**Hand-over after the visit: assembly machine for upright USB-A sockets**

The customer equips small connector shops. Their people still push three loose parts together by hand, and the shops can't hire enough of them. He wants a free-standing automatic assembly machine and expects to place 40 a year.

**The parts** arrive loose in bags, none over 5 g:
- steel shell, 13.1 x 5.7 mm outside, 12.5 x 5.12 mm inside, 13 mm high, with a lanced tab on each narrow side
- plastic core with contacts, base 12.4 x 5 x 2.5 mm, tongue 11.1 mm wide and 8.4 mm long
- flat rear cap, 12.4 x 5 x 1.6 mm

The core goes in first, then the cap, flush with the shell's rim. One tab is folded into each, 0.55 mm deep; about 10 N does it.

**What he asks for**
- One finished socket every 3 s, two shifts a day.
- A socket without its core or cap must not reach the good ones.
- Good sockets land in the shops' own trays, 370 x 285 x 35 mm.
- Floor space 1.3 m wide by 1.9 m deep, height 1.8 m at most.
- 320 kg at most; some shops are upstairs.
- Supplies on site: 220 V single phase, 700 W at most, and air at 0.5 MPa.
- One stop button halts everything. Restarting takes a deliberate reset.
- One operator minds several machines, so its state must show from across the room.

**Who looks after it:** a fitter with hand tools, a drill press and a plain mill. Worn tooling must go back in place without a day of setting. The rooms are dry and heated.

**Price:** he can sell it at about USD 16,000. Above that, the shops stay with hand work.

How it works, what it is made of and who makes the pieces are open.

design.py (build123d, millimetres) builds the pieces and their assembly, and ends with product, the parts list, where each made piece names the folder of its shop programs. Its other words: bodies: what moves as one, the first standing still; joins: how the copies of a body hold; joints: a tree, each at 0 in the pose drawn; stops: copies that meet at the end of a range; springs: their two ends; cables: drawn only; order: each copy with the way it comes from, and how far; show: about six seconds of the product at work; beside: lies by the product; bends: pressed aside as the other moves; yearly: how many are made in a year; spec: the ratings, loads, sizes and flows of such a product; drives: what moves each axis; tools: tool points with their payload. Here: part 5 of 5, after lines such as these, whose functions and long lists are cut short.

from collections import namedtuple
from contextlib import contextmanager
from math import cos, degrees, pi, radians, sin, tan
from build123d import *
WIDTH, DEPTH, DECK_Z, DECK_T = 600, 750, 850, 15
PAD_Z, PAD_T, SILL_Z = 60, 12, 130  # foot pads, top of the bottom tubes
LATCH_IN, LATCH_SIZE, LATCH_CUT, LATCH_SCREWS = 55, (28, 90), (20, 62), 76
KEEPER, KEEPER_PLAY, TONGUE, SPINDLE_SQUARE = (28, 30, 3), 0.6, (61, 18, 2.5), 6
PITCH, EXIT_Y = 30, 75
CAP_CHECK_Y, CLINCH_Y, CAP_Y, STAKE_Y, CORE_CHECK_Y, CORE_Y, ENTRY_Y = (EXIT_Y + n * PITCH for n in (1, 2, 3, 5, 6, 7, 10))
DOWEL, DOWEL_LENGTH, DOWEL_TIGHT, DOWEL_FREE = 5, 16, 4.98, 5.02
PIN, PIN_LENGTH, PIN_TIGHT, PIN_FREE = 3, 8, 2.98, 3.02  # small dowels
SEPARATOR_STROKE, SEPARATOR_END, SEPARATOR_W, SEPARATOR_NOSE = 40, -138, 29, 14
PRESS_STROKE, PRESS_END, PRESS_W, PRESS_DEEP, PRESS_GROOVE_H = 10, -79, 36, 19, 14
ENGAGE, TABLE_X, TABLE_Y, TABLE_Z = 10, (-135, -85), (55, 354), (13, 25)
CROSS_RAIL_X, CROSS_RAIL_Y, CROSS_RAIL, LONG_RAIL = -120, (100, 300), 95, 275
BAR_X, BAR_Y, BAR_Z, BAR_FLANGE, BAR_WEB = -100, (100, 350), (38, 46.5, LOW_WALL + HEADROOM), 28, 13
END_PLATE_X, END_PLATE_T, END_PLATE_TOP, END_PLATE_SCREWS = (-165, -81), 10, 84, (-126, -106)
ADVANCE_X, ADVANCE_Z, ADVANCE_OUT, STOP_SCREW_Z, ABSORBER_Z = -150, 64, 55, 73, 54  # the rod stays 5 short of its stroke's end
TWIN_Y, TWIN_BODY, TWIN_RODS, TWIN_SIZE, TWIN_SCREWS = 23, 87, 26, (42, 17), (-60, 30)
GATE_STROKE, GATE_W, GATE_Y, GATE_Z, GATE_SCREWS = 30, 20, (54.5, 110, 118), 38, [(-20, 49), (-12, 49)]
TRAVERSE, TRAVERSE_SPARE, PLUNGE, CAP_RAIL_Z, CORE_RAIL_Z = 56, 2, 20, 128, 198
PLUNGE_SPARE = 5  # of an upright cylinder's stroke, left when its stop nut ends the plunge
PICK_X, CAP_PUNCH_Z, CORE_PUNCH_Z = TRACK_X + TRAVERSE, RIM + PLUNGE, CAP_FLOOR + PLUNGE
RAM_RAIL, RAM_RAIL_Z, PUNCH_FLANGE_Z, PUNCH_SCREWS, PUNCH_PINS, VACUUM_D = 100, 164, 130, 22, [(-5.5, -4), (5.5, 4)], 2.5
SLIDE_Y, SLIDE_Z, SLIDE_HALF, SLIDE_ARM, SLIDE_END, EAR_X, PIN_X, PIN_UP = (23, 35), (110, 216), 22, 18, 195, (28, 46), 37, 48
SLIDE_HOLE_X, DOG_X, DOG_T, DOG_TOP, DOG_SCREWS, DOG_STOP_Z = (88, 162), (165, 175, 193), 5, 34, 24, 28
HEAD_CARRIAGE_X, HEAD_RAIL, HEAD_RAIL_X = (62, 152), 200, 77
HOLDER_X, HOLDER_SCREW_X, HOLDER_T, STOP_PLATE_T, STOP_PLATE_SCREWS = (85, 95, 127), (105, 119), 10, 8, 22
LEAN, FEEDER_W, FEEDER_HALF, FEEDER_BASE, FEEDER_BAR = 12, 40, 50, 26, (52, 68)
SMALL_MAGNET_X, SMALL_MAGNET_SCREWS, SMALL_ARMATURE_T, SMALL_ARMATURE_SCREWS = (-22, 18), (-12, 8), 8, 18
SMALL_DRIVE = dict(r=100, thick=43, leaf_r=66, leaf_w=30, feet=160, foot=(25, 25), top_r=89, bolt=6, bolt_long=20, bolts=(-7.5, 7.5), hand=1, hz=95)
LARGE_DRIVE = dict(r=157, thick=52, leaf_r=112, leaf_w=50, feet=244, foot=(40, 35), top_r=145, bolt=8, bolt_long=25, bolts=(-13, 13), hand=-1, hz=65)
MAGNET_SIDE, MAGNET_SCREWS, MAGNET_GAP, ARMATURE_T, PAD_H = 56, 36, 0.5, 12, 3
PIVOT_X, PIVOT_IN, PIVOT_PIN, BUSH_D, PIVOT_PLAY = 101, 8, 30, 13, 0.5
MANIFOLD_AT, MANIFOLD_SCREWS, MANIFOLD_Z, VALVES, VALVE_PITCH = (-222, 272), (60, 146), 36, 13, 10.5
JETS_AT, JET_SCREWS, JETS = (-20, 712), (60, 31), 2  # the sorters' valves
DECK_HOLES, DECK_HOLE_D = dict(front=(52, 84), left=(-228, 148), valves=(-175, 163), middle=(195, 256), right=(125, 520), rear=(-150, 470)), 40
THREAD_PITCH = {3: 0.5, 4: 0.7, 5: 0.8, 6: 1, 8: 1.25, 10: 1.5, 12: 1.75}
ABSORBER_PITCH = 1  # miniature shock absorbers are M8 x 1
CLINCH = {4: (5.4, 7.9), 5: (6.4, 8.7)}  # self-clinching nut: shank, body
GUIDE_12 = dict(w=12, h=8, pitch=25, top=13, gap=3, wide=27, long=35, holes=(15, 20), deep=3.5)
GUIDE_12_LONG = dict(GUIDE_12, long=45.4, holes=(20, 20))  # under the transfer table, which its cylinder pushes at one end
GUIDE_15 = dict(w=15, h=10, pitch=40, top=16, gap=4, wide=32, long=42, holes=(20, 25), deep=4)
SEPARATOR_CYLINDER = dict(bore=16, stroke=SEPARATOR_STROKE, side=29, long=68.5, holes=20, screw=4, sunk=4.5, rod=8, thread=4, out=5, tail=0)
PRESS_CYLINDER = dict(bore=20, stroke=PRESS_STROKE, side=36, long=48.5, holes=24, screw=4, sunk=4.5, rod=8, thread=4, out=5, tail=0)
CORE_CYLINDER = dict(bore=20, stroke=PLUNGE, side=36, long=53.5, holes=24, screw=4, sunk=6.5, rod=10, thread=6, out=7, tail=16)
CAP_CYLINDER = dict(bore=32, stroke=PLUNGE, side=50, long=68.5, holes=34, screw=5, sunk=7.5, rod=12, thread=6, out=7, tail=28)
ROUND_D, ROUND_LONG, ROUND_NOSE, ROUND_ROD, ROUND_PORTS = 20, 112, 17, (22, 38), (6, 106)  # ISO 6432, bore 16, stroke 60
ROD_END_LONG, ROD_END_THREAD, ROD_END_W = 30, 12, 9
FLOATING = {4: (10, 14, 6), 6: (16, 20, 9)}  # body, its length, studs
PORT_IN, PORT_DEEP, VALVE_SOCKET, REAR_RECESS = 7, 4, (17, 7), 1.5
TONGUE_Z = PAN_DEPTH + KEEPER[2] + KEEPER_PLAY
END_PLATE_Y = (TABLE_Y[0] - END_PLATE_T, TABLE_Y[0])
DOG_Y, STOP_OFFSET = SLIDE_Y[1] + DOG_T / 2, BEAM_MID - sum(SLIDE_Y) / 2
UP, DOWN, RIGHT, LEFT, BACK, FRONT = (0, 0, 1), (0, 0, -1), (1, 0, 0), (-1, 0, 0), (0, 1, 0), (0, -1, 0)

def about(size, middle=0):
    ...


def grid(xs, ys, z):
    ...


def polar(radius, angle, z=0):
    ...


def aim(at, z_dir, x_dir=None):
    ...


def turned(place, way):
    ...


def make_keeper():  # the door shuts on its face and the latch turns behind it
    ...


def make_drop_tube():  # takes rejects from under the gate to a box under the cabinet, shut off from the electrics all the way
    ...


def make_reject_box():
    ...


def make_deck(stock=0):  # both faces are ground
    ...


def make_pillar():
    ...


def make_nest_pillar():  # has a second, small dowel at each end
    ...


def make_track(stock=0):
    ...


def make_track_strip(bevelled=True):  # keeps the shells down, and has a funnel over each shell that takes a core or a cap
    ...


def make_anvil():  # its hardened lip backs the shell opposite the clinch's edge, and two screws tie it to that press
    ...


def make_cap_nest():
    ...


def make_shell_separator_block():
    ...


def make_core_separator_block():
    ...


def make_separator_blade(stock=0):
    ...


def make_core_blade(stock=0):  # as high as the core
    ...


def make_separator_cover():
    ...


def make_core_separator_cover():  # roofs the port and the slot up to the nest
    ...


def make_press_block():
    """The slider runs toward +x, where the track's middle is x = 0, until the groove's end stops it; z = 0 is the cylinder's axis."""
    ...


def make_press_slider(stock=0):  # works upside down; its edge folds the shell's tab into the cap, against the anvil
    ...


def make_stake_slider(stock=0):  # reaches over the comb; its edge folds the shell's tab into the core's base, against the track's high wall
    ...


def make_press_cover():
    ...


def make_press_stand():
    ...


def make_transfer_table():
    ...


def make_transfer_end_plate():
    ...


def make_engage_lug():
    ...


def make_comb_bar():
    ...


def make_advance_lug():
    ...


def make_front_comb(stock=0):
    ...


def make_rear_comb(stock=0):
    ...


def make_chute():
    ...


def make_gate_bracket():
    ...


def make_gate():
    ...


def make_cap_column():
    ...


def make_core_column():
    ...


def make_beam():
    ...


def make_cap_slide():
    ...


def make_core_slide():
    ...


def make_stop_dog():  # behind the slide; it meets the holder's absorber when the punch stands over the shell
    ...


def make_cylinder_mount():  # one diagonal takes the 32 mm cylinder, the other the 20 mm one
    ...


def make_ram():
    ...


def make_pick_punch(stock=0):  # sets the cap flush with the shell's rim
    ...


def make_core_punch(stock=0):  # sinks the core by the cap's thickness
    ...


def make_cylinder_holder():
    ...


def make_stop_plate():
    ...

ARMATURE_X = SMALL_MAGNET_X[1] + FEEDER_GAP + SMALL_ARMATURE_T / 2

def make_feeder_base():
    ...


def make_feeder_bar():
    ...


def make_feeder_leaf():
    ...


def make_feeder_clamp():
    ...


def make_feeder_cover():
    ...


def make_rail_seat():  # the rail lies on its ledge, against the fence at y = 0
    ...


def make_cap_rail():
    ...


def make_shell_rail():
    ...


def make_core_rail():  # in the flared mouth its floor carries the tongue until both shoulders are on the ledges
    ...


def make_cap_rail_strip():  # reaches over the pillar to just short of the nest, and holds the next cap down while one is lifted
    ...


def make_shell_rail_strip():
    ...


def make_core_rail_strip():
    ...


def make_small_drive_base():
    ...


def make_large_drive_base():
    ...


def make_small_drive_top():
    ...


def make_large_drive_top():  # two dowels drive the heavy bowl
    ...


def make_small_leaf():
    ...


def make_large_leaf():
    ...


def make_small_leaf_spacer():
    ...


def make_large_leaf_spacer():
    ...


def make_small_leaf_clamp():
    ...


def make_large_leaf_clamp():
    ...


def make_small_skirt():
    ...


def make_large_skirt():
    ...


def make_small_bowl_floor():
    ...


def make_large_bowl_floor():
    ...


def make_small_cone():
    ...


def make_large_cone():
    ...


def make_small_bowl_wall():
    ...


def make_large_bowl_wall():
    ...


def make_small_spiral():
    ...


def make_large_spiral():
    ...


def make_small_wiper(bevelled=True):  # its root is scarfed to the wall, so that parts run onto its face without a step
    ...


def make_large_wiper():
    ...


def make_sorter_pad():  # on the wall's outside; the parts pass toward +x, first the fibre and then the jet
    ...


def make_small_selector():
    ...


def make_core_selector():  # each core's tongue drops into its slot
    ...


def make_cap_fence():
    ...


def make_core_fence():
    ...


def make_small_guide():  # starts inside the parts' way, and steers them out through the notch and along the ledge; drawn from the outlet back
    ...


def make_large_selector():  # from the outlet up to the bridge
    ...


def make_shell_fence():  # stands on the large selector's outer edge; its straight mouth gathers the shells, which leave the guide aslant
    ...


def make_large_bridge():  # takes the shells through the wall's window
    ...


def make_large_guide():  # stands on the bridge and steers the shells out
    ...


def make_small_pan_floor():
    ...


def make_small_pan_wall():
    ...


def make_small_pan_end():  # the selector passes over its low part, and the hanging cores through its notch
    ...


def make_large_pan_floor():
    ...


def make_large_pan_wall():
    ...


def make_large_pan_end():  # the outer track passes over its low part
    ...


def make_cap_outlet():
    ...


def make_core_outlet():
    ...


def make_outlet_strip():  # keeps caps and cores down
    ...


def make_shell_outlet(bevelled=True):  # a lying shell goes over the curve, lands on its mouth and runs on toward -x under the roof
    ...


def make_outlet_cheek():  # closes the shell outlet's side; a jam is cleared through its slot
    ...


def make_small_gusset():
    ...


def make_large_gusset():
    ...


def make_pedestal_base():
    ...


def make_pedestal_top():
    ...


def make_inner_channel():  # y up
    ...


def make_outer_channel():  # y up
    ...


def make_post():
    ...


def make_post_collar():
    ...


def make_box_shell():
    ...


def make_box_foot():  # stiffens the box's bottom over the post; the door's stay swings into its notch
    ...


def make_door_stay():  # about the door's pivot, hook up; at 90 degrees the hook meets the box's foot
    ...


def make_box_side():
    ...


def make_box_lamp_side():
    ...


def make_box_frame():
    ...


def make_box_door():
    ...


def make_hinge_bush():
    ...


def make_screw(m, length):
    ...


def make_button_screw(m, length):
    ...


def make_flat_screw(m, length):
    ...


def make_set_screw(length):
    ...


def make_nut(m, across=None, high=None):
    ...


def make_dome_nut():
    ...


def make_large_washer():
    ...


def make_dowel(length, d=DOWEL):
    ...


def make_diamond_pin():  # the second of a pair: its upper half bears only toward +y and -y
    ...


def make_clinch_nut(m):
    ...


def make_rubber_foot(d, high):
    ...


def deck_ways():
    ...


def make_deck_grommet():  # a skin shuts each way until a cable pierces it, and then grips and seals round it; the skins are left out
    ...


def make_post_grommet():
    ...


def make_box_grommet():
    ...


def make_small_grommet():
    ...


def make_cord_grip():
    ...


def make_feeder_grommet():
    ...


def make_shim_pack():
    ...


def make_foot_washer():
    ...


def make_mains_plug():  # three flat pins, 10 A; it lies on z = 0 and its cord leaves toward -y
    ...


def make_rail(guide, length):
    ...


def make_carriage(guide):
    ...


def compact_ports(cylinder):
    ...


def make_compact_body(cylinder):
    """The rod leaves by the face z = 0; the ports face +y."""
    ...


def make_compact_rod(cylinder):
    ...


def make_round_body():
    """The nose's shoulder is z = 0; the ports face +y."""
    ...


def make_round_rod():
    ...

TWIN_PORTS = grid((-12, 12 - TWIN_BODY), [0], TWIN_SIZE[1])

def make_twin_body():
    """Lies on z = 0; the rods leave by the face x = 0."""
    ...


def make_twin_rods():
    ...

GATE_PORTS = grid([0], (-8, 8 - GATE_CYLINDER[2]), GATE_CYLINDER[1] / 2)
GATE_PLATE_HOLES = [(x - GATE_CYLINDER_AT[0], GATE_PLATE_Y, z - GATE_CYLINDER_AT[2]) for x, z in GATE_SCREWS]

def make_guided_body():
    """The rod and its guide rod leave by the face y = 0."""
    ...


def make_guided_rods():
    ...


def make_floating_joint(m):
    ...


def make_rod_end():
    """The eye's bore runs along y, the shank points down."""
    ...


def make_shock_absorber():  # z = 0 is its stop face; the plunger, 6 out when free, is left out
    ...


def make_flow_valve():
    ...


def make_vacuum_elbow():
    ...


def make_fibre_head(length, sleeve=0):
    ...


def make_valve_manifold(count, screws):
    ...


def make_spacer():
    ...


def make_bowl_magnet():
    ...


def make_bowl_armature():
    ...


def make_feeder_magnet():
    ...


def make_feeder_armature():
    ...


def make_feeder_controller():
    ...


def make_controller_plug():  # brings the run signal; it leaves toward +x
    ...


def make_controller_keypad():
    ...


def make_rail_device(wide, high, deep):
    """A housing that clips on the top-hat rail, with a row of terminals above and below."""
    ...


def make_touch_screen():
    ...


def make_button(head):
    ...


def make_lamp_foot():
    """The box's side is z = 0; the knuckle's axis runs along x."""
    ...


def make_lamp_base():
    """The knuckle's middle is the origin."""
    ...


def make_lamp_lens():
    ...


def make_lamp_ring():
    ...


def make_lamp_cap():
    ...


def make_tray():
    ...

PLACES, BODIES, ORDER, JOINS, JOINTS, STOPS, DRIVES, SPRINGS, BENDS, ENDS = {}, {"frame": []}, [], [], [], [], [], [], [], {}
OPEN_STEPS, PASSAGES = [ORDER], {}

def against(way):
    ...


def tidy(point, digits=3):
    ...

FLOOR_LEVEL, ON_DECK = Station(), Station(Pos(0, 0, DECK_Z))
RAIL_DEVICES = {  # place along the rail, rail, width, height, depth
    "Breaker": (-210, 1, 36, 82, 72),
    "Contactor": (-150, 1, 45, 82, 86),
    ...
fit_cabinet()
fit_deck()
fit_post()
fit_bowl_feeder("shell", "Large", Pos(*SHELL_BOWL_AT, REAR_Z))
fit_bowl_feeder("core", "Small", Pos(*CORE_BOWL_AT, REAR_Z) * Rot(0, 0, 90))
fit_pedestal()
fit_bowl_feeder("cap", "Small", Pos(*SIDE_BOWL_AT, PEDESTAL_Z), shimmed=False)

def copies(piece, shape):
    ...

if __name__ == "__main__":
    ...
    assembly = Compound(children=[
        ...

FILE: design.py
        *copies("Programmable controller", make_rail_device(*RAIL_DEVICES["Programmable controller"][2:])),  # Programmable controller
        *copies("Breaker", make_rail_device(*RAIL_DEVICES["Breaker"][2:])),  # Breaker
        *copies("Contactor", make_rail_device(*RAIL_DEVICES["Contactor"][2:])),  # Contactor
        *copies("Power supply", make_rail_device(*RAIL_DEVICES["Power supply"][2:])),  # Power supply
        *copies("Safety relay", make_rail_device(*RAIL_DEVICES["Safety relay"][2:])),  # Safety relay
        *copies("Mains terminals", make_rail_device(*RAIL_DEVICES["Mains terminals"][2:])),  # Mains terminals
        *copies("Mains plug", make_mains_plug()),  # Mains plug
        *copies("Reject box", make_reject_box()),  # Reject box
        *copies("Tray", make_tray()),  # Tray
        *copies("Deck", make_deck()),  # Deck
        *copies("Drop tube", make_drop_tube()),  # Drop tube
        *copies("Deck grommet", make_deck_grommet()),  # Deck grommet
        *copies("Dowel", make_dowel(DOWEL_LENGTH)),  # Dowel
        *copies("Diamond pin", make_diamond_pin()),  # Diamond pin
        *copies("Small dowel", make_dowel(PIN_LENGTH, PIN)),  # Small dowel
        *copies("Pillar", make_pillar()),  # Pillar
        *copies("Nest pillar", make_nest_pillar()),  # Nest pillar
        *copies("Track", make_track()),  # Track
        *copies("Cap nest", make_cap_nest()),  # Cap nest
        *copies("Shell separator block", make_shell_separator_block()),  # Shell separator block
        *copies("Core separator block", make_core_separator_block()),  # Core separator block
        *copies("Track strip", make_track_strip()),  # Track strip
        *copies("Anvil", make_anvil()),  # Anvil
        *copies("Short fibre head", make_fibre_head(5)),  # Short fibre head
        *copies("Long fibre head", make_fibre_head(17)),  # Long fibre head
        *copies("Side fibre head", make_fibre_head(8, 14)),  # Side fibre head
        *copies("Separator blade", make_separator_blade()),  # Separator blade
        *copies("Separator cover", make_separator_cover()),  # Separator cover
        *copies("Core blade", make_core_blade()),  # Core blade
        *copies("Core separator cover", make_core_separator_cover()),  # Core separator cover
        *copies("Separator cylinder", make_compact_body(SEPARATOR_CYLINDER)),  # Separator cylinder
        *copies("Separator cylinder rod", make_compact_rod(SEPARATOR_CYLINDER)),  # Separator cylinder rod
        *copies("Floating joint M4", make_floating_joint(4)),  # Floating joint M4
        *copies("Flow valve", make_flow_valve()),  # Flow valve
        *copies("Cross rail", make_rail(GUIDE_12_LONG, CROSS_RAIL)),  # Cross rail
        *copies("Long carriage", make_carriage(GUIDE_12_LONG)),  # Long carriage
        *copies("Small carriage", make_carriage(GUIDE_12)),  # Small carriage
        *copies("Transfer table", make_transfer_table()),  # Transfer table
        *copies("Long rail", make_rail(GUIDE_12, LONG_RAIL)),  # Long rail
        *copies("Comb bar", make_comb_bar()),  # Comb bar
        *copies("Advance lug", make_advance_lug()),  # Advance lug
        *copies("Transfer end plate", make_transfer_end_plate()),  # Transfer end plate
        *copies("Round cylinder", make_round_body()),  # Round cylinder
        *copies("Round cylinder rod", make_round_rod()),  # Round cylinder rod
        *copies("Nose nut", make_nut(16, 22, 5)),  # Nose nut
        *copies("Thin nut M6", make_nut(6, 10, 3)),  # Thin nut M6
        *copies("Rod end", make_rod_end()),  # Rod end
        *copies("Stop screw", make_set_screw(35)),  # Stop screw
        *copies("Shock absorber", make_shock_absorber()),  # Shock absorber
        *copies("Thin nut M8", make_nut(8, 13, 4)),  # Thin nut M8
        *copies("Twin-rod cylinder", make_twin_body()),  # Twin-rod cylinder
        *copies("Twin rods", make_twin_rods()),  # Twin rods
        *copies("Engage lug", make_engage_lug()),  # Engage lug
        *copies("Black flow valve", make_flow_valve()),  # Black flow valve
        *copies("Press block", make_press_block()),  # Press block
        *copies("Press slider", make_press_slider()),  # Press slider
        *copies("Stake slider", make_stake_slider()),  # Stake slider
        *copies("Press cover", make_press_cover()),  # Press cover
        *copies("Press cylinder", make_compact_body(PRESS_CYLINDER)),  # Press cylinder
        *copies("Press cylinder rod", make_compact_rod(PRESS_CYLINDER)),  # Press cylinder rod
        *copies("Front comb", make_front_comb()),  # Front comb
        *copies("Rear comb", make_rear_comb()),  # Rear comb
        *copies("Gate bracket", make_gate_bracket()),  # Gate bracket
        *copies("Gate cylinder", make_guided_body()),  # Gate cylinder
        *copies("Gate cylinder rods", make_guided_rods()),  # Gate cylinder rods
        *copies("Chute", make_chute()),  # Chute
        *copies("Gate", make_gate()),  # Gate
        *copies("Feeder base", make_feeder_base()),  # Feeder base
        *copies("Feeder magnet", make_feeder_magnet()),  # Feeder magnet
        *copies("Feeder bar", make_feeder_bar()),  # Feeder bar
        *copies("Feeder armature", make_feeder_armature()),  # Feeder armature
        *copies("Feeder leaf", make_feeder_leaf()),  # Feeder leaf
        *copies("Feeder clamp", make_feeder_clamp()),  # Feeder clamp
        *copies("Feeder cover", make_feeder_cover()),  # Feeder cover
        *copies("Feeder grommet", make_feeder_grommet()),  # Feeder grommet
        *copies("Rail seat", make_rail_seat()),  # Rail seat
        *copies("Cap rail", make_cap_rail()),  # Cap rail
        *copies("Cap rail strip", make_cap_rail_strip()),  # Cap rail strip
        *copies("Shell rail", make_shell_rail()),  # Shell rail
        *copies("Shell rail strip", make_shell_rail_strip()),  # Shell rail strip
        *copies("Core rail", make_core_rail()),  # Core rail
        *copies("Core rail strip", make_core_rail_strip()),  # Core rail strip
        *copies("Press stand", make_press_stand()),  # Press stand
        *copies("Core column", make_core_column()),  # Core column
        *copies("Beam", make_beam()),  # Beam
        *copies("Head rail", make_rail(GUIDE_15, HEAD_RAIL)),  # Head rail
        *copies("Large carriage", make_carriage(GUIDE_15)),  # Large carriage
        *copies("Core slide", make_core_slide()),  # Core slide
        *copies("Stop plate", make_stop_plate()),  # Stop plate
        *copies("Stop dog", make_stop_dog()),  # Stop dog
        *copies("Cylinder holder", make_cylinder_holder()),  # Cylinder holder
        *copies("Ram rail", make_rail(GUIDE_12, RAM_RAIL)),  # Ram rail
        *copies("Ram", make_ram()),  # Ram
        *copies("Pick punch", make_pick_punch()),  # Pick punch
        *copies("Core punch", make_core_punch()),  # Core punch
        *copies("Vacuum elbow", make_vacuum_elbow()),  # Vacuum elbow
        *copies("Cylinder mount", make_cylinder_mount()),  # Cylinder mount
        *copies("Core cylinder", make_compact_body(CORE_CYLINDER)),  # Core cylinder
        *copies("Core cylinder rod", make_compact_rod(CORE_CYLINDER)),  # Core cylinder rod
        *copies("Floating joint M6", make_floating_joint(6)),  # Floating joint M6
        *copies("Cap column", make_cap_column()),  # Cap column
        *copies("Cap slide", make_cap_slide()),  # Cap slide
        *copies("Cap cylinder", make_compact_body(CAP_CYLINDER)),  # Cap cylinder
        *copies("Cap cylinder rod", make_compact_rod(CAP_CYLINDER)),  # Cap cylinder rod
        *copies("Spacer", make_spacer()),  # Spacer
        *copies("Valve manifold", make_valve_manifold(VALVES, MANIFOLD_SCREWS)),  # Valve manifold
        *copies("Jet valves", make_valve_manifold(JETS, JET_SCREWS)),  # Jet valves
        *copies("Feeder controller", make_feeder_controller()),  # Feeder controller
        *copies("Controller keypad", make_controller_keypad()),  # Controller keypad
        *copies("Controller plug", make_controller_plug()),  # Controller plug
        *copies("Post grommet", make_post_grommet()),  # Post grommet
        *copies("Post collar", make_post_collar()),  # Post collar
        *copies("Post", make_post()),  # Post
        *copies("Set screw", make_set_screw(16)),  # Set screw
        *copies("Box shell", make_box_shell()),  # Box shell

        *copies("Box foot", make_box_foot()),  # Box foot
        *copies("Box grommet", make_box_grommet()),  # Box grommet
        *copies("Box lamp side", make_box_lamp_side()),  # Box lamp side
        *copies("Clinch nut M5", make_clinch_nut(5)),  # Clinch nut M5
        *copies("Small grommet", make_small_grommet()),  # Small grommet
        *copies("Box side", make_box_side()),  # Box side
        *copies("Hinge bush", make_hinge_bush()),  # Hinge bush
        *copies("Box keeper", make_keeper()),  # Box keeper
        *copies("Box frame", make_box_frame()),  # Box frame
        *copies("Stop button", make_button(40)),  # Stop button
        *copies("Reset button", make_button(24)),  # Reset button
        *copies("Start button", make_button(24)),  # Start button
        *copies("Button nut", make_nut(22, 27, 6)),  # Button nut
        *copies("Box door", make_box_door()),  # Box door
        *copies("Door stay", make_door_stay()),  # Door stay
        *copies("Pivot pin", make_dowel(PIVOT_PIN)),  # Pivot pin
        *copies("Touch screen", make_touch_screen()),  # Touch screen
        *copies("Lamp foot", make_lamp_foot()),  # Lamp foot
        *copies("Lamp base", make_lamp_base()),  # Lamp base
        *copies("Green lens", make_lamp_lens()),  # Green lens
        *copies("Lamp ring", make_lamp_ring()),  # Lamp ring
        *copies("Amber lens", make_lamp_lens()),  # Amber lens
        *copies("Red lens", make_lamp_lens()),  # Red lens
        *copies("Lamp cap", make_lamp_cap()),  # Lamp cap
        *copies("Shim pack", make_shim_pack()),  # Shim pack
        *copies("Large drive base", make_large_drive_base()),  # Large drive base
        *copies("Large rubber foot", make_rubber_foot(*LARGE_DRIVE["foot"])),  # Large rubber foot
        *copies("Bowl magnet", make_bowl_magnet()),  # Bowl magnet
        *copies("Large drive top", make_large_drive_top()),  # Large drive top
        *copies("Bowl armature", make_bowl_armature()),  # Bowl armature
        *copies("Large leaf", make_large_leaf()),  # Large leaf
        *copies("Large leaf spacer", make_large_leaf_spacer()),  # Large leaf spacer
        *copies("Large leaf clamp", make_large_leaf_clamp()),  # Large leaf clamp
        *copies("Large skirt", make_large_skirt()),  # Large skirt
        *copies("Cord grip", make_cord_grip()),  # Cord grip
        *copies("Foot washer", make_foot_washer()),  # Foot washer
        *copies("Large bowl wall", make_large_bowl_wall()),  # Large bowl wall
        *copies("Large bowl floor", make_large_bowl_floor()),  # Large bowl floor
        *copies("Large spiral", make_large_spiral()),  # Large spiral
        *copies("Large bridge", make_large_bridge()),  # Large bridge
        *copies("Large guide", make_large_guide()),  # Large guide
        *copies("Large selector", make_large_selector()),  # Large selector
        *copies("Large pan floor", make_large_pan_floor()),  # Large pan floor
        *copies("Large pan wall", make_large_pan_wall()),  # Large pan wall
        *copies("Large pan end", make_large_pan_end()),  # Large pan end
        *copies("Shell outlet", make_shell_outlet()),  # Shell outlet
        *copies("Outlet cheek", make_outlet_cheek()),  # Outlet cheek
        *copies("Shell fence", make_shell_fence()),  # Shell fence
        *copies("Large gusset", make_large_gusset()),  # Large gusset
        *copies("Large wiper", make_large_wiper()),  # Large wiper
        *copies("Sorter pad", make_sorter_pad()),  # Sorter pad
        *copies("Jet elbow", make_vacuum_elbow()),  # Jet elbow
        *copies("Large cone", make_large_cone()),  # Large cone
        *copies("Small drive base", make_small_drive_base()),  # Small drive base
        *copies("Small rubber foot", make_rubber_foot(*SMALL_DRIVE["foot"])),  # Small rubber foot
        *copies("Small drive top", make_small_drive_top()),  # Small drive top
        *copies("Small leaf", make_small_leaf()),  # Small leaf
        *copies("Small leaf spacer", make_small_leaf_spacer()),  # Small leaf spacer
        *copies("Small leaf clamp", make_small_leaf_clamp()),  # Small leaf clamp
        *copies("Small skirt", make_small_skirt()),  # Small skirt
        *copies("Small bowl wall", make_small_bowl_wall()),  # Small bowl wall
        *copies("Small bowl floor", make_small_bowl_floor()),  # Small bowl floor
        *copies("Small spiral", make_small_spiral()),  # Small spiral
        *copies("Small selector", make_small_selector()),  # Small selector
        *copies("Core selector", make_core_selector()),  # Core selector
        *copies("Small pan floor", make_small_pan_floor()),  # Small pan floor
        *copies("Small pan wall", make_small_pan_wall()),  # Small pan wall
        *copies("Small pan end", make_small_pan_end()),  # Small pan end
        *copies("Core outlet", make_core_outlet()),  # Core outlet
        *copies("Small guide", make_small_guide()),  # Small guide
        *copies("Core fence", make_core_fence()),  # Core fence
        *copies("Outlet strip", make_outlet_strip()),  # Outlet strip
        *copies("Small gusset", make_small_gusset()),  # Small gusset
        *copies("Small wiper", make_small_wiper()),  # Small wiper
        *copies("Small cone", make_small_cone()),  # Small cone
        *copies("Pedestal base", make_pedestal_base()),  # Pedestal base
        *copies("Outer channel", make_outer_channel()),  # Outer channel
        *copies("Dome nut", make_dome_nut()),  # Dome nut
        *copies("Pedestal top", make_pedestal_top()),  # Pedestal top
        *copies("Inner channel", make_inner_channel()),  # Inner channel
        *copies("Large washer", make_large_washer()),  # Large washer
        *copies("Cap outlet", make_cap_outlet()),  # Cap outlet
        *copies("Cap fence", make_cap_fence()),  # Cap fence
        *copies("Screw M3x8", make_screw(3, 8)),  # Screw M3x8
        *copies("Screw M3x10", make_screw(3, 10)),  # Screw M3x10
        *copies("Screw M3x12", make_screw(3, 12)),  # Screw M3x12
        *copies("Screw M3x14", make_screw(3, 14)),  # Screw M3x14
        *copies("Screw M3x16", make_screw(3, 16)),  # Screw M3x16
        *copies("Screw M3x20", make_screw(3, 20)),  # Screw M3x20
        *copies("Screw M3x25", make_screw(3, 25)),  # Screw M3x25
        *copies("Screw M3x30", make_screw(3, 30)),  # Screw M3x30
        *copies("Screw M4x12", make_screw(4, 12)),  # Screw M4x12
        *copies("Screw M4x16", make_screw(4, 16)),  # Screw M4x16
        *copies("Screw M4x20", make_screw(4, 20)),  # Screw M4x20
        *copies("Screw M4x25", make_screw(4, 25)),  # Screw M4x25
        *copies("Screw M4x35", make_screw(4, 35)),  # Screw M4x35
        *copies("Screw M4x40", make_screw(4, 40)),  # Screw M4x40
        *copies("Screw M4x45", make_screw(4, 45)),  # Screw M4x45
        *copies("Screw M4x50", make_screw(4, 50)),  # Screw M4x50
        *copies("Screw M4x55", make_screw(4, 55)),  # Screw M4x55
        *copies("Screw M4x70", make_screw(4, 70)),  # Screw M4x70
        *copies("Screw M5x10", make_screw(5, 10)),  # Screw M5x10
        *copies("Screw M5x12", make_screw(5, 12)),  # Screw M5x12
        *copies("Screw M5x16", make_screw(5, 16)),  # Screw M5x16
        *copies("Screw M5x20", make_screw(5, 20)),  # Screw M5x20
        *copies("Screw M5x35", make_screw(5, 35)),  # Screw M5x35
        *copies("Screw M5x70", make_screw(5, 70)),  # Screw M5x70
        *copies("Screw M6x12", make_screw(6, 12)),  # Screw M6x12
        *copies("Screw M6x14", make_screw(6, 14)),  # Screw M6x14
        *copies("Screw M6x16", make_screw(6, 16)),  # Screw M6x16
        *copies("Screw M6x18", make_screw(6, 18)),  # Screw M6x18
        *copies("Screw M6x20", make_screw(6, 20)),  # Screw M6x20
        *copies("Screw M6x25", make_screw(6, 25)),  # Screw M6x25
        *copies("Screw M6x45", make_screw(6, 45)),  # Screw M6x45
        *copies("Screw M6x55", make_screw(6, 55)),  # Screw M6x55
        *copies("Screw M6x65", make_screw(6, 65)),  # Screw M6x65
        *copies("Screw M6x90", make_screw(6, 90)),  # Screw M6x90
        *copies("Screw M8x25", make_screw(8, 25)),  # Screw M8x25
        *copies("Screw M8x55", make_screw(8, 55)),  # Screw M8x55
        *copies("Screw M10x25", make_screw(10, 25)),  # Screw M10x25
        *copies("Button screw M3x6", make_button_screw(3, 6)),  # Button screw M3x6
        *copies("Button screw M3x8", make_button_screw(3, 8)),  # Button screw M3x8
        *copies("Button screw M3x10", make_button_screw(3, 10)),  # Button screw M3x10
        *copies("Button screw M4x8", make_button_screw(4, 8)),  # Button screw M4x8
        *copies("Button screw M4x12", make_button_screw(4, 12)),  # Button screw M4x12
        *copies("Flat screw M8x25", make_flat_screw(8, 25)),  # Flat screw M8x25
        *copies("Nut M3", make_nut(3)),  # Nut M3
        *copies("Nut M4", make_nut(4)),  # Nut M4
        *copies("Nut M5", make_nut(5)),  # Nut M5
        *copies("Nut M10", make_nut(10)),  # Nut M10
        *copies("Nut M12", make_nut(12)),  # Nut M12
    ])


# ---------------------------------------------------------------- the product
def made(material, finish, *names, **more):
    return {name: {"folder": name.lower().replace(" ", "_"), "material": material, "finish": finish, **more} for name in names}


def bought(what, finish, material, grams, threads=()):
    return {"bought": what, "finish": finish, "material": material, "grams": grams, **({"threads": list(threads)} if threads else {})}


def threads(d, points, way, length, male=False, pitch=None):
    return [{"male": male, "d": d, "pitch": pitch or THREAD_PITCH[d], "from": tidy(point), "to": tidy(Vector(point) + Vector(way) * length)} for point in points]


def compact_cylinder(piece, spec, grams):
    stroke = f"{spec['stroke'] + PLUNGE_SPARE}, adjustable stroke" if spec["tail"] else spec["stroke"]
    what = f"compact air cylinder {spec['bore']} x {stroke}, with two reed switches"
    return {
        piece: bought(what, "aluminium", "aluminium", grams, threads(5, compact_ports(spec), FRONT, PORT_DEEP)),
        f"{piece} rod": bought(what, "stainless steel", "stainless steel", grams // (2 if spec["tail"] else 5), threads(spec["thread"], [(0, 0, spec["out"])], DOWN, 10)),
    }


def rubber_foot(d, high, grams):
    return bought(f"rubber buffer mount {d} x {high} M6, stud and tapped hole", "black rubber", "rubber NR", grams, threads(6, [(0, 0, high)], UP, 12, True) + threads(6, [(0, 0, 0)], UP, 9))


def carriage(what, guide, grams):
    return bought(what, "ground steel", "bearing steel", grams, threads(3, grid(*map(about, guide["holes"]), guide["top"]), DOWN, guide["deep"] + 0.5))


IVORY, CREAM, BOWL_BLUE, LINING = "#cfccc0 paint", "#d6d6bd paint", "#0f5cb5 paint", "#0a5f46 paint"
RAIL_12, RAIL_15 = "profile rail and carriage miniature 12, standard, 2.84 kN", "profile rail and carriage miniature 15, standard, 4.61 kN"
RAIL_12_LONG = "profile rail and carriage miniature 12, long, 3.72 kN"
ROUND, TWIN, GUIDED = "round air cylinder 16 x 60, with two reed switches", "twin-rod air cylinder 10 x 10, rods extended, with two reed switches", f"guided air cylinder 10 x {GATE_STROKE}, with two reed switches"
TOWER, LATCH, HINGE = "tower light 24 V 3 W, three colours, on a folding foot", "flush cabinet latch with pop-up handle", "weld-on lift-off hinge 10 x 60"
BOWL_MAGNET, FEEDER_MAGNET, FEEDER_CONTROLLER = "vibrator electromagnet with armature 220 V 176 VA", "vibrator electromagnet with armature 220 V 20 VA", "variable-frequency feeder controller 220 V 1.5 A, fused"

PIECES = {
    **made("mild steel S235", IVORY, "Upright", "Plate lug", "Cross tube", "Side tube", "Deck tube", "Deck boss", "Keeper", "Shelf arm", "Shelf rail", "Brace", "Foot pad", "Feeder plate", "Drop tube"),
    **made("steel DC01", IVORY, "Front panel", "Knee panel", "Shelf top", "Side panel", "Floor panel", "Rear panel", "Cabinet door"),
    **made("mild steel S235", CREAM, "Box foot", "Door stay", "Hinge bush", "Pedestal base", "Pedestal top", "Inner channel", "Outer channel"),
    "Box keeper": {"folder": "keeper", "material": "mild steel S235", "finish": CREAM},
    **made("steel DC01", CREAM, "Box shell", "Box side", "Box lamp side", "Box frame", "Box door"),
    **made("galvanised steel DX51D", "zinc steel", "Mounting plate", "Latch tongue"),
    **made("mild steel S235", "chrome", "Deck"),
    **made("steel C45", "chrome", "Post collar"),
    **made("stainless steel 304", "polished stainless steel", "Post", "Chute"),
    **made("stainless steel 304", "stainless steel", "Reject box", "Track strip", "Feeder cover", "Cap rail strip", "Shell rail strip", "Core rail strip", "Small leaf spacer", "Large leaf spacer"),
    **made("stainless steel 304", "stainless steel", "Small selector", "Core selector", "Large selector", "Large bridge", "Small guide", "Large guide", "Cap fence", "Core fence", "Shell fence"),
    **made("stainless steel 304", "stainless steel", "Small wiper", "Large wiper", "Sorter pad", "Cap outlet", "Core outlet", "Shell outlet", "Outlet strip", "Outlet cheek", "Small gusset", "Large gusset"),
    **made("tool steel O1", "ground steel", "Track", "Front comb", "Rear comb", "Separator blade", "Core blade", "Press slider", "Stake slider", "Pick punch", "Core punch"),
    **made("tool steel O1", "steel", "Anvil"),
    **made("steel C45", "nickel", "Cap nest", "Shell separator block", "Core separator block", "Press block", "Gate", "Ram"),
    **made("phosphor bronze", "bronze", "Separator cover", "Core separator cover", "Press cover"),
    **made("mild steel S235", "blackened steel", "Beam", "Stop dog", "Press stand", "Feeder base", "Feeder clamp", "Small leaf clamp", "Large leaf clamp"),
    **made("aluminium 6061-T6", "#6b6f73 anodised aluminium", "Pillar", "Nest pillar", "Cap column", "Core column", "Cap slide", "Core slide", "Cylinder mount", "Transfer table", "Transfer end plate", "Engage lug", "Comb bar", "Advance lug", "Feeder bar", "Rail seat"),
    **made("aluminium 6061-T6", "aluminium", "Gate bracket", "Cylinder holder", "Stop plate", "Cap rail", "Shell rail", "Core rail", "Small cone", "Large cone"),
    **made("spring steel", "blackened steel", "Feeder leaf", flexible=True),
    **made("spring steel", "blackened steel", "Small leaf", "Large leaf"),
    **made("cast iron", "#26282a paint", "Small drive base", "Large drive base"),
    **made("aluminium A356", "#26282a paint", "Small drive top", "Large drive top"),
    **made("stainless steel 304", "#0b6f9c gloss paint", "Small skirt", "Large skirt"),
    **made("stainless steel 304", LINING, "Large bowl wall", "Small bowl floor", "Large bowl floor", "Small spiral", "Large spiral", "Small pan floor", "Large pan floor", "Small pan end", "Large pan end"),
    **made("stainless steel 304", BOWL_BLUE, "Small bowl wall", "Small pan wall", "Large pan wall", inside=LINING),
    **{name: {"bought": f"ISO4762 {name.split()[-1]}"} for name in PLACES if name.startswith("Screw M")},
    **{name: {"bought": f"ISO7380 {name.split()[-1]}"} for name in PLACES if name.startswith("Button screw M")},
    **{name: {"bought": f"ISO10642 {name.split()[-1]}"} for name in PLACES if name.startswith("Flat screw M")},
    **{name: {"bought": f"ISO4032 {name.split()[-1]}"} for name in PLACES if name.startswith("Nut M")},
    "Thin nut M6": {"bought": "ISO4035 M6"},
    "Thin nut M8": {"bought": f"ISO4035 M8x{ABSORBER_PITCH}"},
    "Set screw": {"bought": "ISO4026 M6x16"},
    "Stop screw": {"bought": "ISO4026 M6x35"},
    "Dome nut": {"bought": "DIN1587 M12"},
    "Dowel": {"bought": f"ISO2338 {DOWEL}x{DOWEL_LENGTH}"},
    "Small dowel": {"bought": f"ISO2338 {PIN}x{PIN_LENGTH}"},
    "Diamond pin": bought(f"diamond locating pin {DOWEL} m6 x {DOWEL_LENGTH}", "ground steel", "hardened steel", 2),
    "Pivot pin": {"bought": f"ISO2338 {DOWEL}x{PIVOT_PIN}"},
    **{f"Clinch nut M{m}": {"bought": f"CLINCH M{m}"} for m in CLINCH},
    "Large washer": bought("large washer ISO 7093 M10", "zinc steel", "steel", 12),
    "Nose nut": bought("cylinder nose nut M16 x 1.5", "zinc steel", "steel", 8, threads(16, [(0, 0, 0)], UP, 5, pitch=1.5)),
    "Gland nut": bought("gland lock nut M20 x 1.5", "black plastic", "PA6", 2, threads(20, [(0, 0, 0)], UP, 6, pitch=1.5)),
    "Button nut": bought("push button lock nut M22 x 1", "black plastic", "PA6", 2, threads(22, [(0, 0, 0)], UP, 6, pitch=1)),
    "Mains plug": bought("mains plug 250 V 10 A, three pins", "black plastic", "PVC", 45),
    "Mains gland": bought("cable gland M20 x 1.5", "black plastic", "PA6", 9, threads(20, [(0, 0, 0)], DOWN, 10, True, 1.5)),
    "Levelling foot": bought("levelling foot M12, base 60, 600 kg", "zinc steel", "steel", 150, threads(12, [(0, 0, 26)], UP, PAD_Z - 14, True)),
    "Small rubber foot": rubber_foot(*SMALL_DRIVE["foot"], 27),
    "Large rubber foot": rubber_foot(*LARGE_DRIVE["foot"], 75),
    "Shim pack": bought("pack of shim washers 6.6 x 25, 0.1 to 1 thick", "stainless steel", "stainless steel", 7),
    "Foot washer": bought("thick washer DIN 7349 M6", "zinc steel", "steel", 5),
    "Earth stud": {"bought": "STUD M4x8"},
    "Cord grip": bought("strain-relief grommet for a 12 mm hole and a 6 mm cord", "black rubber", "rubber", 1),
    "Deck grommet": bought("membrane cable entry for a 40 mm hole, 19 ways, IP54", "black rubber", "rubber", 18),
    "Panel grommet": bought("rubber grommet for a 25 mm hole", "black rubber", "rubber", 2),
    "Post grommet": bought("grommet sleeve for a 22 mm hole in a 15 mm plate", "black rubber", "rubber", 3),
    "Box grommet": bought("grommet sleeve for a 22 mm hole in a 7.5 mm plate", "black rubber", "rubber", 2),
    "Small grommet": bought("rubber grommet for a 12 mm hole", "black rubber", "rubber", 1),
    "Feeder grommet": bought("rubber grommet for an 8 mm hole", "black rubber", "rubber", 0.3),
    "Cable clip": bought("self-adhesive cable clip for 3 mm", "white plastic", "PA6", 0.6),
    "Lock washer": bought("serrated lock washer DIN 6798 A M4", "zinc steel", "steel", 0.15),
    "Earth lug": bought("bare tubular ring lug M4 for 1.5 mm2", "tin", "copper", 1),
    "Spacer": bought("aluminium spacer 10 x 4.3 x 36", "aluminium", "aluminium", 6),
    "Tray": bought("parts tray 370 x 285 x 35", "#1c2a6e plastic", "PP", 260),
    "Cross rail": bought(RAIL_12_LONG, "ground steel", "bearing steel", 62),
    "Long carriage": carriage(RAIL_12_LONG, GUIDE_12_LONG, 54),
    "Long rail": bought(RAIL_12, "ground steel", "bearing steel", 179),
    "Ram rail": bought(RAIL_12, "ground steel", "bearing steel", 65),
    "Small carriage": carriage(RAIL_12, GUIDE_12, 34),
    "Head rail": bought(RAIL_15, "ground steel", "bearing steel", 212),
    "Large carriage": carriage(RAIL_15, GUIDE_15, 59),
    **compact_cylinder("Separator cylinder", SEPARATOR_CYLINDER, 110),
    **compact_cylinder("Press cylinder", PRESS_CYLINDER, 120),
    **compact_cylinder("Core cylinder", CORE_CYLINDER, 130),
    **compact_cylinder("Cap cylinder", CAP_CYLINDER, 300),
    "Round cylinder": bought(ROUND, "stainless steel", "stainless steel", 95, threads(16, [(0, 0, 0)], UP, ROUND_NOSE, True, 1.5) + threads(5, [(0, ROUND_D / 2, -z) for z in ROUND_PORTS], FRONT, PORT_DEEP)),
    "Round cylinder rod": bought(ROUND, "chrome", "stainless steel", 34, threads(6, [(0, 0, ROUND_ROD[0])], UP, ROUND_ROD[1] - ROUND_ROD[0], True)),
    "Twin-rod cylinder": bought(TWIN, "aluminium", "aluminium", 120, threads(5, TWIN_PORTS, DOWN, PORT_DEEP)),
    "Twin rods": bought(TWIN, "chrome", "stainless steel", 55, threads(3, grid([TWIN_RODS + 5], about(16), TWIN_SIZE[1] / 2), LEFT, 5)),
    "Gate cylinder": bought(GUIDED, "aluminium", "aluminium", 70, threads(5, GATE_PORTS, DOWN, PORT_DEEP)),
    "Gate cylinder rods": bought(GUIDED, "stainless steel", "stainless steel", 20, threads(3, GATE_PLATE_HOLES, FRONT, 5)),
    **{f"Floating joint M{m}": bought(f"floating joint M{m}", "nickel", "steel", m * m * m // 8, threads(m, [(0, 0, 0)], DOWN, stud, True) + threads(m, [(0, 0, long)], UP, stud, True)) for m, (_, long, stud) in FLOATING.items()},
    "Rod end": bought("female rod end M6, bore 6, 6.8 kN", "zinc steel", "steel", 25, threads(6, [(0, 0, -ROD_END_LONG)], UP, ROD_END_THREAD + 1)),
    "Shock absorber": bought("shock absorber M8 x 1, stroke 6, with stop face", "blackened steel", "steel", 15, threads(8, [(0, 0, 3)], UP, 35, True, ABSORBER_PITCH)),
    "Flow valve": bought("meter-out flow control elbow M5, tube 4", "#e6e2d3 plastic", "PBT", 7, threads(5, [(0, 0, 0)], DOWN, 3.5, True)),
    "Black flow valve": bought("meter-out flow control elbow M5, tube 4, black", "black plastic", "PBT", 7, threads(5, [(0, 0, 0)], DOWN, 3.5, True)),
    **dict.fromkeys(("Vacuum elbow", "Jet elbow"), bought("push-in elbow M5, tube 4", "#e6e2d3 plastic", "PBT", 4, threads(5, [(0, 0, 0)], DOWN, 3.5, True))),
    "Short fibre head": bought("fibre-optic sensor M3 x 5, 24 V", "stainless steel", "stainless steel", 0.7, threads(3, [(0, 0, 0)], DOWN, 5, True)),
    "Long fibre head": bought("fibre-optic sensor M3 x 17, 24 V", "stainless steel", "stainless steel", 1.3, threads(3, [(0, 0, 0)], DOWN, 17, True)),
    "Side fibre head": bought("fibre-optic sensor M3 x 8 with a side-view sleeve 2 x 14, 24 V", "stainless steel", "stainless steel", 1.1, threads(3, [(0, 0, 0)], DOWN, 8, True)),
    "Valve manifold": bought("valve manifold 24 V, eleven 5/3 closed-centre solenoid valves with hand overrides, two vacuum ejectors with vacuum switches", "black plastic", "aluminium", 1100),
    "Jet valves": bought("valve manifold 24 V, two fast 3/2 solenoid valves with throttles", "black plastic", "aluminium", 180),
    "Air unit": bought("air service unit G1/4 with shut-off valve, 24 V soft-start and dump valve, and pressure switch", "aluminium", "aluminium", 900),
    "Bowl magnet": bought(BOWL_MAGNET, "#b89a2a plastic", "electrical steel and copper", 1000, threads(6, grid(about(MAGNET_SCREWS), [0], 0), UP, 15)),
    "Bowl armature": bought(BOWL_MAGNET, "blackened steel", "electrical steel", 150, threads(6, grid(about(MAGNET_SCREWS), [0], 0), UP, ARMATURE_T)),
    "Feeder magnet": bought(FEEDER_MAGNET, "black plastic", "electrical steel and copper", 160, threads(4, grid(SMALL_MAGNET_SCREWS, [0], FEEDER_BASE), UP, 8)),
    "Feeder armature": bought(FEEDER_MAGNET, "blackened steel", "electrical steel", 42, threads(4, grid([ARMATURE_X], about(SMALL_ARMATURE_SCREWS), FEEDER_BAR[0]), DOWN, 8)),
    "Feeder controller": bought(FEEDER_CONTROLLER, "#c9a548 anodised aluminium", "aluminium", 380),
    "Controller keypad": bought(FEEDER_CONTROLLER, "#b4b8bf plastic", "PET", 5),
    "Controller plug": bought(FEEDER_CONTROLLER, "grey plastic", "ABS", 12),
    "Top-hat rail": bought("top-hat rail EN 60715 35 x 7.5", "zinc steel", "steel", 180),
    "Breaker": bought("two-pole circuit breaker 230 V 6 A", "white plastic", "PA6", 220),
    "Contactor": bought("contactor 230 V 9 A, coil 24 V", "grey plastic", "PA6", 480),
    "Power supply": bought("rail power supply 230 V to 24 V 100 W", "grey plastic", "PC", 420),
    "Safety relay": bought("two-channel safety relay 24 V, manual reset", "yellow plastic", "PA6", 210),
    "Mains terminals": bought("rail terminal block connector, a row for L, N and PE, 230 V 10 A", "grey plastic", "brass and PA6", 220),
    "Sensor terminals": bought("row of three-level sensor terminals 24 V with ten fibre amplifiers", "grey plastic", "PA6", 620),
    "Programmable controller": bought("programmable controller 24 V 12 W, 32 inputs and 32 transistor outputs", "#c9c7bd plastic", "PC", 750),
    "Touch screen": bought("touch panel 7 inch 24 V 8 W", "dark grey plastic", "ABS", 620),
    "Stop button": bought("emergency stop button 22 mm, two break contacts", "red plastic", "PA6", 60, threads(22, [(0, 0, 0)], DOWN, 12, True, 1)),
    "Reset button": bought("push button 22 mm, blue", "blue plastic", "PA6", 35, threads(22, [(0, 0, 0)], DOWN, 12, True, 1)),
    "Start button": bought("push button 22 mm, green", "green plastic", "PA6", 35, threads(22, [(0, 0, 0)], DOWN, 12, True, 1)),
    "Latch": bought(LATCH, "#b9bcc0 zinc", "zinc", 90, threads(4, grid([0], about(LATCH_SCREWS), 0), UP, 7, True)),
    "Latch button": bought(LATCH, "red plastic", "ABS", 1),
    "Latch spindle": bought(LATCH, "zinc steel", "steel", 7, threads(4, [(0, 0, TONGUE_Z + TONGUE[2] - 0.2)], DOWN, 9.8)),
    "Hinge pin half": bought(HINGE, IVORY, "mild steel S235", 30),
    "Hinge socket half": bought(HINGE, IVORY, "mild steel S235", 22),
    "Lamp foot": bought(TOWER, "#e4e0cf plastic", "ABS", 70),
    "Lamp base": bought(TOWER, "#e4e0cf plastic", "ABS", 90),
    "Lamp ring": bought(TOWER, "#e4e0cf plastic", "ABS", 5),
    "Lamp cap": bought(TOWER, "#e4e0cf plastic", "ABS", 10),
    "Green lens": bought(TOWER, "#0d6b35 plastic", "PC", 45),
    "Amber lens": bought(TOWER, "#d4741c plastic", "PC", 45),
    "Red lens": bought(TOWER, "#c02430 plastic", "PC", 45),
}
PIECES["Stop plate"]["threads"] = threads(8, [(0, sum(SLIDE_Y) / 2, 0)], RIGHT, STOP_PLATE_T, pitch=ABSORBER_PITCH)
PIECES["Cylinder holder"]["threads"] = threads(8, [(HOLDER_X[0], DOG_Y, DOG_STOP_Z)], RIGHT, HOLDER_X[1] - HOLDER_X[0], pitch=ABSORBER_PITCH)
PIECES["Transfer end plate"]["threads"] = threads(6, [(BAR_X, END_PLATE_Y[0], STOP_SCREW_Z)], BACK, END_PLATE_T) + threads(8, [(BAR_X, END_PLATE_Y[0], ABSORBER_Z)], BACK, END_PLATE_T, pitch=ABSORBER_PITCH)

# ---------------------------------------------------------------- cables and tubes
# 220 V 50 Hz, 3.2 A: plug, gland, mains terminals, 6 A two-pole breaker. From it the 24 V supply and, through the contactor and the terminals,
#   the six feeder controllers (1.5 A each), whose outputs drive the three bowl magnets (0.8 A) and the three linear feeders (0.1 A).
#   Earth: the cord's third core ends on the earth terminals. From them a wire each to the mounting plate (and so the frame and the deck) and to
#   the cabinet's door, and a third core through each feeder controller to its magnet's iron, which is bolted on bare metal.
# 24 V, 4.2 A, from the power supply: safety relay, programmable controller (0.5 A), touch screen (0.35 A), sensor terminals (0.7 A).
#   28 outputs, 0.5 A each: twenty-four valve coils by the manifold's plug, three lamp colours, and the contactor's coil through the safety relay.
#   31 inputs: 22 reed switches (one four-core lead a cylinder), two vacuum switches by the manifold's plug, three fibres at the nests,
#   two over the track, pressure switch, start button. A socket whose core or cap was not held, or is not seen in it, is tracked to the gate.
#   Five more fibre amplifiers act directly: three stop a bowl by its controller's run input while its rail is full, two fire the sorters' jets.
# Stop: the stop button's two contacts open the safety relay, which drops the contactor (feeders), the valves' 24 V and the dump valve.
#   All eleven cylinders have closed-centre valves and stand still; once the supply is vented, a valve's hand override lets out the trapped air.
#   The reset button closes the relay and the air rises slowly; the start button then homes rams and presses, next traverses, then the comb.
#   The slow rise ends at the closed valves, so a cylinder that was vented by hand makes its first stroke unbraked; how hard is to be tested.
# Each line below is a whole cable with all its cores, and ends at one of the terminals that they go to
# Air, 0.5 MPa: air unit, 8 mm tube to the manifold, 4 mm tubes from valves 1 to 11 to the cylinders and from ejectors 12 and 13 to the punches;
#   a 6 mm branch to the jet valves, and 4 mm tubes from these to the sorters.
TUBE_4, TUBE_6, TUBE_8, SIGNAL, FIBRE = (4, "black plastic"), (6, "blue plastic"), (8, "blue plastic"), (4, "#d8d5c8 rubber"), (2, "black plastic")
CORD, POWER, CONTROL, MULTICORE, EARTH = (8, "black rubber"), (6, "black rubber"), (4, "black rubber"), (6, "grey rubber"), (3, "green rubber")
IN_PASSAGE = dict.fromkeys(PASSAGES, 0)


def lanes(passage, coming_from):
    """Both mouths of a passage for its next cable: one lies in the middle and six round it; in the deck each has its way through the grommet."""
    near, far = sorted(map(Vector, PASSAGES[passage]), key=lambda mouth: (mouth - Vector(coming_from)).length)
    n, way = IN_PASSAGE[passage], (far - near).normalized()
    IN_PASSAGE[passage] += 1
    if passage.removesuffix(" hole") in DECK_HOLES:
        lane = Vector(deck_ways()[n][0])
    else:
        lane = Vector(turned(aim(near, way), polar(6 * (n > 0), 60 * n)))
    return [["frame", tidy(mouth + lane, 1), tidy(way)] for mouth in (near, far)]


def cable(kind, start, *stops):
    """From one end to another, through named passages and clips, and by points on the way."""
    through = [ENDS[start]]
    for stop in stops[:-1]:
        through += lanes(stop, through[-1][1]) if stop in PASSAGES else [ENDS.get(stop, ["frame", list(stop)])]
    body, point, way = ENDS[stops[-1]]
    return {"d": kind[0], "finish": kind[1], "through": through + [[body, point, tidy(against(way))]]}


CABLES = [
    cable(TUBE_8, "air unit outlet", (-30, 782, 400), "rear grommet", "left hole", (-219, 157, 882), "valve inlet"),
    cable(MULTICORE, "valve plug", "left hole", (-188, 178, 734), "programmable controller 30"),
    cable(TUBE_4, "engage A", "valve 1 A"),
    cable(TUBE_4, "engage B", (-242, 121, 945), "valve 1 B"),
    cable(TUBE_4, "advance A", "valve 2 A"),
    cable(TUBE_4, "advance B", "valve 2 B"),
    cable(TUBE_4, "stake A", (-198, 197, 962), "valve 9 A"),
    cable(TUBE_4, "stake B", (-200, 183, 971), (-221, 231, 977), "valve 9 B"),
    cable(TUBE_4, "shell separator A", "valve 11 A"),
    cable(TUBE_4, "shell separator B", "valve 11 B"),
    cable(TUBE_4, "gate A", "front hole", "valves hole", (-188, 184, 934), "valve 3 A"),
    cable(TUBE_4, "gate B", "front hole", "valves hole", (-179, 184, 933), "valve 3 B"),
    cable(TUBE_4, "clinch A", "front hole", (-84, 153, 776), "valves hole", (-189, 196, 940), "valve 4 A"),
    cable(TUBE_4, "clinch B", "front hole", (-45, 101, 774), "valves hole", (-185, 184, 941), "valve 4 B"),
    cable(TUBE_4, "cap plunge A", (51, 206, 1057), (72, 149, 1030), (50, 80, 954), "front hole", (-58, 116, 789), "valves hole", (-199, 184, 938), "valve 5 A"),
    cable(TUBE_4, "cap plunge B", (48, 205, 1082), (61, 106, 962), "front hole", (-50, 117, 793), "valves hole", (-176, 190, 939), "valve 5 B"),
    cable(TUBE_4, "cap traverse A", "middle hole", (-20, 199, 792), "valves hole", (-177, 203, 946), "valve 6 A"),
    cable(TUBE_4, "cap traverse B", "middle hole", "valves hole", (-197, 207, 937), "valve 6 B"),
    cable(TUBE_4, "core separator A", (181, 239, 930), "middle hole", "valves hole", (-210, 205, 939), "valve 7 A"),
    cable(TUBE_4, "core separator B", "middle hole", (-97, 162, 800), "valves hole", (-184, 201, 951), "valve 7 B"),
    cable(TUBE_4, "core traverse A", (178, 352, 979), "middle hole", (-82, 190, 800), "valves hole", (-179, 202, 954), "valve 8 A"),
    cable(TUBE_4, "core traverse B", (168, 344, 972), "middle hole", (-74, 173, 802), "valves hole", (-175, 201, 949), "valve 8 B"),
    cable(TUBE_4, "core plunge A", (122, 261, 1078), (200, 237, 909), "middle hole", (-32, 208, 795), "valves hole", (-198, 208, 946), "valve 10 A"),
    cable(TUBE_4, "core plunge B", (182, 237, 1039), (193, 268, 888), "middle hole", "valves hole", (-158, 220, 957), "valve 10 B"),
    cable(TUBE_4, "cap vacuum A", (68, 119, 1000), (64, 75, 886), "front hole", (-98, 158, 806), "valves hole", (-180, 201, 916), (-191, 281, 954), "valve 12 B"),
    cable(TUBE_4, "core vacuum A", (178, 297, 974), (196, 313, 903), "middle hole", (31, 206, 791), "valves hole", (-206, 246, 951), "valve 13 B"),
    cable(TUBE_6, "air unit branch", (-90, 772, 700), (-45, 778, 835), "jet valve inlet"),
    cable(TUBE_4, "core jet A", (130, 835, 895), (60, 760, 895), (10, 720, 910), "jet valve 1 A"),
    cable(TUBE_4, "shell jet A", (-100, 840, 1045), (-50, 760, 990), "jet valve 2 A"),
    cable(CORD, "mains plug", "gland", "mains terminals 7"),
    cable(POWER, "mains terminals 4", (164, 399, 459), "breaker 2"),
    cable(POWER, "breaker 5", (184, 574, 377), (180, 553, 377), "contactor 1"),
    cable(POWER, "breaker 7", (159, 525, 362), "power supply 1"),
    cable(POWER, "contactor 8", (163, 387, 457), "mains terminals 2"),
    cable(EARTH, "earth lug", (252, 622, 330), (195, 375, 349), "mains terminals 1"),
    cable(EARTH, "door earth lug", "door clip", (-280, 78, 260), "frame clip", (-255, 65, 400), (-190, 130, 420), "mains terminals 11"),
    cable(CONTROL, "power supply 10", (159, 411, 450), "safety relay 2"),
    cable(CONTROL, "power supply 9", "programmable controller 2"),
    cable(CONTROL, "safety relay 1", "contactor 9"),
    cable(CONTROL, "safety relay 5", "programmable controller 8"),
    cable(MULTICORE, "programmable controller 1", (174, 391, 217), "sensor terminals 41"),
    cable(CONTROL, "air unit coil", (-76, 784, 328), "rear grommet", "safety relay 4"),
    cable(POWER, "controller 1 supply", "right hole", "mains terminals 8"),
    cable(POWER, "controller 2 supply", "right hole", (175, 310, 476), "mains terminals 12"),
    cable(POWER, "controller 3 supply", "right hole", (174, 304, 489), "mains terminals 16"),
    cable(POWER, "controller 4 supply", "right hole", "mains terminals 20"),
    cable(POWER, "controller 5 supply", (-138, 510, 888), "rear hole", "mains terminals 24"),
    cable(POWER, "controller 6 supply", (-130, 584, 887), "rear hole", (43, 355, 577), "mains terminals 28"),
    cable(POWER, "cap bowl", "cap bowl skirt", (451, -108, 826), (450, -138, 750), (420, -135, 620), (369, -105, 487), (323, -30, 505), (312, 80, 585), (328, 270, 715), (320, 310, 817), (283, 332, 880), (194, 355, 945), (146, 369, 924), "controller 1 output"),
    cable(CONTROL, "cap feeder", "cap feeder cover", (207, 233, 867), "controller 2 output"),
    cable(CONTROL, "core feeder", "core feeder cover", "controller 3 output"),
    cable(POWER, "core bowl", "core bowl skirt", "controller 4 output"),
    cable(CONTROL, "shell feeder", "shell feeder cover", "controller 5 output"),
    cable(POWER, "shell bowl", "shell bowl skirt", (-134, 718, 872), "controller 6 output"),
    cable(MULTICORE, "touch screen", "post", "programmable controller 42"),
    cable(CONTROL, "lamp", "lamp hole", "post", "programmable controller 36"),
    cable(CONTROL, "stop button", "post", "safety relay 8"),
    cable(CONTROL, "reset button", "post", (159, 353, 482), "safety relay 6"),
    cable(CONTROL, "start button", "post", "programmable controller 22"),
    cable(SIGNAL, "engage switches", (-204, 74, 888), "left hole", (-27, 267, 548), "sensor terminals 48"),
    cable(SIGNAL, "advance switches", (-230, -48, 894), (-228, 99, 887), "left hole", "sensor terminals 46"),
    cable(SIGNAL, "gate switches", "front hole", "sensor terminals 44"),
    cable(SIGNAL, "clinch switches", (104, 98, 928), "front hole", "sensor terminals 42"),
    cable(SIGNAL, "cap plunge switches", (36, 164, 1170), (51, 128, 1050), "front hole", "sensor terminals 40"),
    cable(SIGNAL, "cap traverse switches", (230, 175, 982), "middle hole", "sensor terminals 38"),
    cable(SIGNAL, "core separator switches", (236, 266, 917), "middle hole", "sensor terminals 36"),
    cable(SIGNAL, "core traverse switches", (228, 277, 1052), (222, 243, 960), "middle hole", "sensor terminals 34"),
    cable(SIGNAL, "core plunge switches", (79, 260, 1150), (142, 256, 982), "middle hole", "sensor terminals 32"),
    cable(SIGNAL, "stake switches", (-204, 339, 923), "rear hole", "sensor terminals 30"),
    cable(SIGNAL, "shell separator switches", (-268, 422, 903), "rear hole", (86, 480, 436), "sensor terminals 28"),
    cable(FIBRE, "cap fibre", (-19, 148, 928), (5, 131, 918), (48, 120, 895), "front hole", "sensor terminals 24"),
    cable(FIBRE, "core separator fibre", (77, 275, 883), "middle hole", "sensor terminals 22"),
    cable(FIBRE, "shell separator fibre", (-84, 385, 895), (-120, 440, 885), "rear hole", "sensor terminals 20"),
    cable(FIBRE, "cap check fibre", (-30, 90, 975), (25, 75, 940), "front hole", "sensor terminals 26"),
    cable(FIBRE, "core check fibre", (-75, 258, 978), (-140, 330, 975), (-150, 420, 955), "rear hole", "sensor terminals 18"),
    cable(FIBRE, "cap full fibre", (290, 170, 975), (270, 215, 950), (240, 250, 890), "middle hole", "sensor terminals 16"),
    cable(FIBRE, "core full fibre", (62, 790, 975), (100, 680, 930), "right hole", "sensor terminals 14"),
    cable(FIBRE, "shell full fibre", (-118, 760, 915), (-128, 660, 900), (-135, 560, 905), "rear hole", "sensor terminals 12"),
    cable(FIBRE, "core sorter fibre", (115, 790, 935), (110, 660, 915), "right hole", "sensor terminals 10"),
    cable(FIBRE, "shell sorter fibre", (-95, 820, 1005), (-120, 680, 960), (-140, 540, 925), "rear hole", "sensor terminals 8"),
    cable(SIGNAL, "controller 1 run", (150, 440, 868), "right hole", "sensor terminals 6"),
    cable(SIGNAL, "controller 4 run", (335, 690, 888), (290, 715, 880), (160, 700, 875), (135, 600, 880), "right hole", "sensor terminals 4"),
    cable(SIGNAL, "controller 6 run", (-318, 590, 888), (-290, 500, 875), (-200, 480, 880), "rear hole", "sensor terminals 2"),
    cable(CONTROL, "jet valve plug", (-5, 775, 820), (5, 778, 450), "rear grommet", "sensor terminals 1"),
]

CYCLE = [
    (0.5, {"engage": ENGAGE, "core separator": SEPARATOR_STROKE}),  # the comb holds the shells in their places; a core comes to the nest
    (0.5, {"core plunge": PLUNGE, "cap plunge": PLUNGE}),  # the heads pick
    (0.5, {"core plunge": 0, "cap plunge": 0, "core separator": 0}),
    (0.8, {"core traverse": TRAVERSE, "cap traverse": TRAVERSE}),
    (0.7, {"core plunge": PLUNGE, "cap plunge": PLUNGE, "stake": PRESS_STROKE, "clinch": PRESS_STROKE}),  # four stations press at once
    (0.6, {"core plunge": 0, "cap plunge": 0, "stake": 0, "clinch": 0}),
    (0.9, {"advance": PITCH, "core traverse": 0, "cap traverse": 0, "gate": GATE_STROKE}),  # the shells walk on; a reject drops through the gate
    (0.7, {"engage": 0, "shell separator": SEPARATOR_STROKE}),  # a new shell enters behind the comb
    (0.7, {"advance": 0, "shell separator": 0, "gate": 0}),
]


def shaken(side):
    return {joint["name"]: side * joint["range"][1] for joint in JOINTS if joint["name"].endswith(("bowl", "feeder"))}


PUNCH_FACES = {"core": ("Core punch-1", [PICK_X, CORE_Y, DECK_Z + CORE_PUNCH_Z]), "cap": ("Pick punch-1", [PICK_X, CAP_Y, DECK_Z + CAP_PUNCH_Z])}

product = {
    "name": "USB socket assembly machine",
    "yearly": 40,
    "pieces": PIECES,
    "bodies": BODIES,
    "joins": JOINS,
    "joints": JOINTS,
    "stops": STOPS,
    "drives": DRIVES,
    "cables": CABLES,
    "springs": SPRINGS,
    "bends": BENDS,
    "tools": [{"on": copy, "at": at, "payload_kg": 0.005} for copy, at in PUNCH_FACES.values()],
    "beside": ["Reject box-1"],
    "order": ORDER,
    "show": [{"move": {**move, **shaken((-1) ** n * (n < len(CYCLE)))}, "seconds": seconds} for n, (seconds, move) in enumerate(CYCLE, 1)],
    "spec": {
        "grams": 285000,
        "volts": 220,
        "watts": 700,
        "flows": [
            {"of": "air", "bar": 0.8, "in": tidy(Vector(at) + Vector(UP)), "out": tidy(Vector(ENDS[f"{part} vacuum A"][1]) - Vector(4, 0, 0)), "bore": 1.5}
            for part, (_, at) in PUNCH_FACES.items()
        ],
    },
}
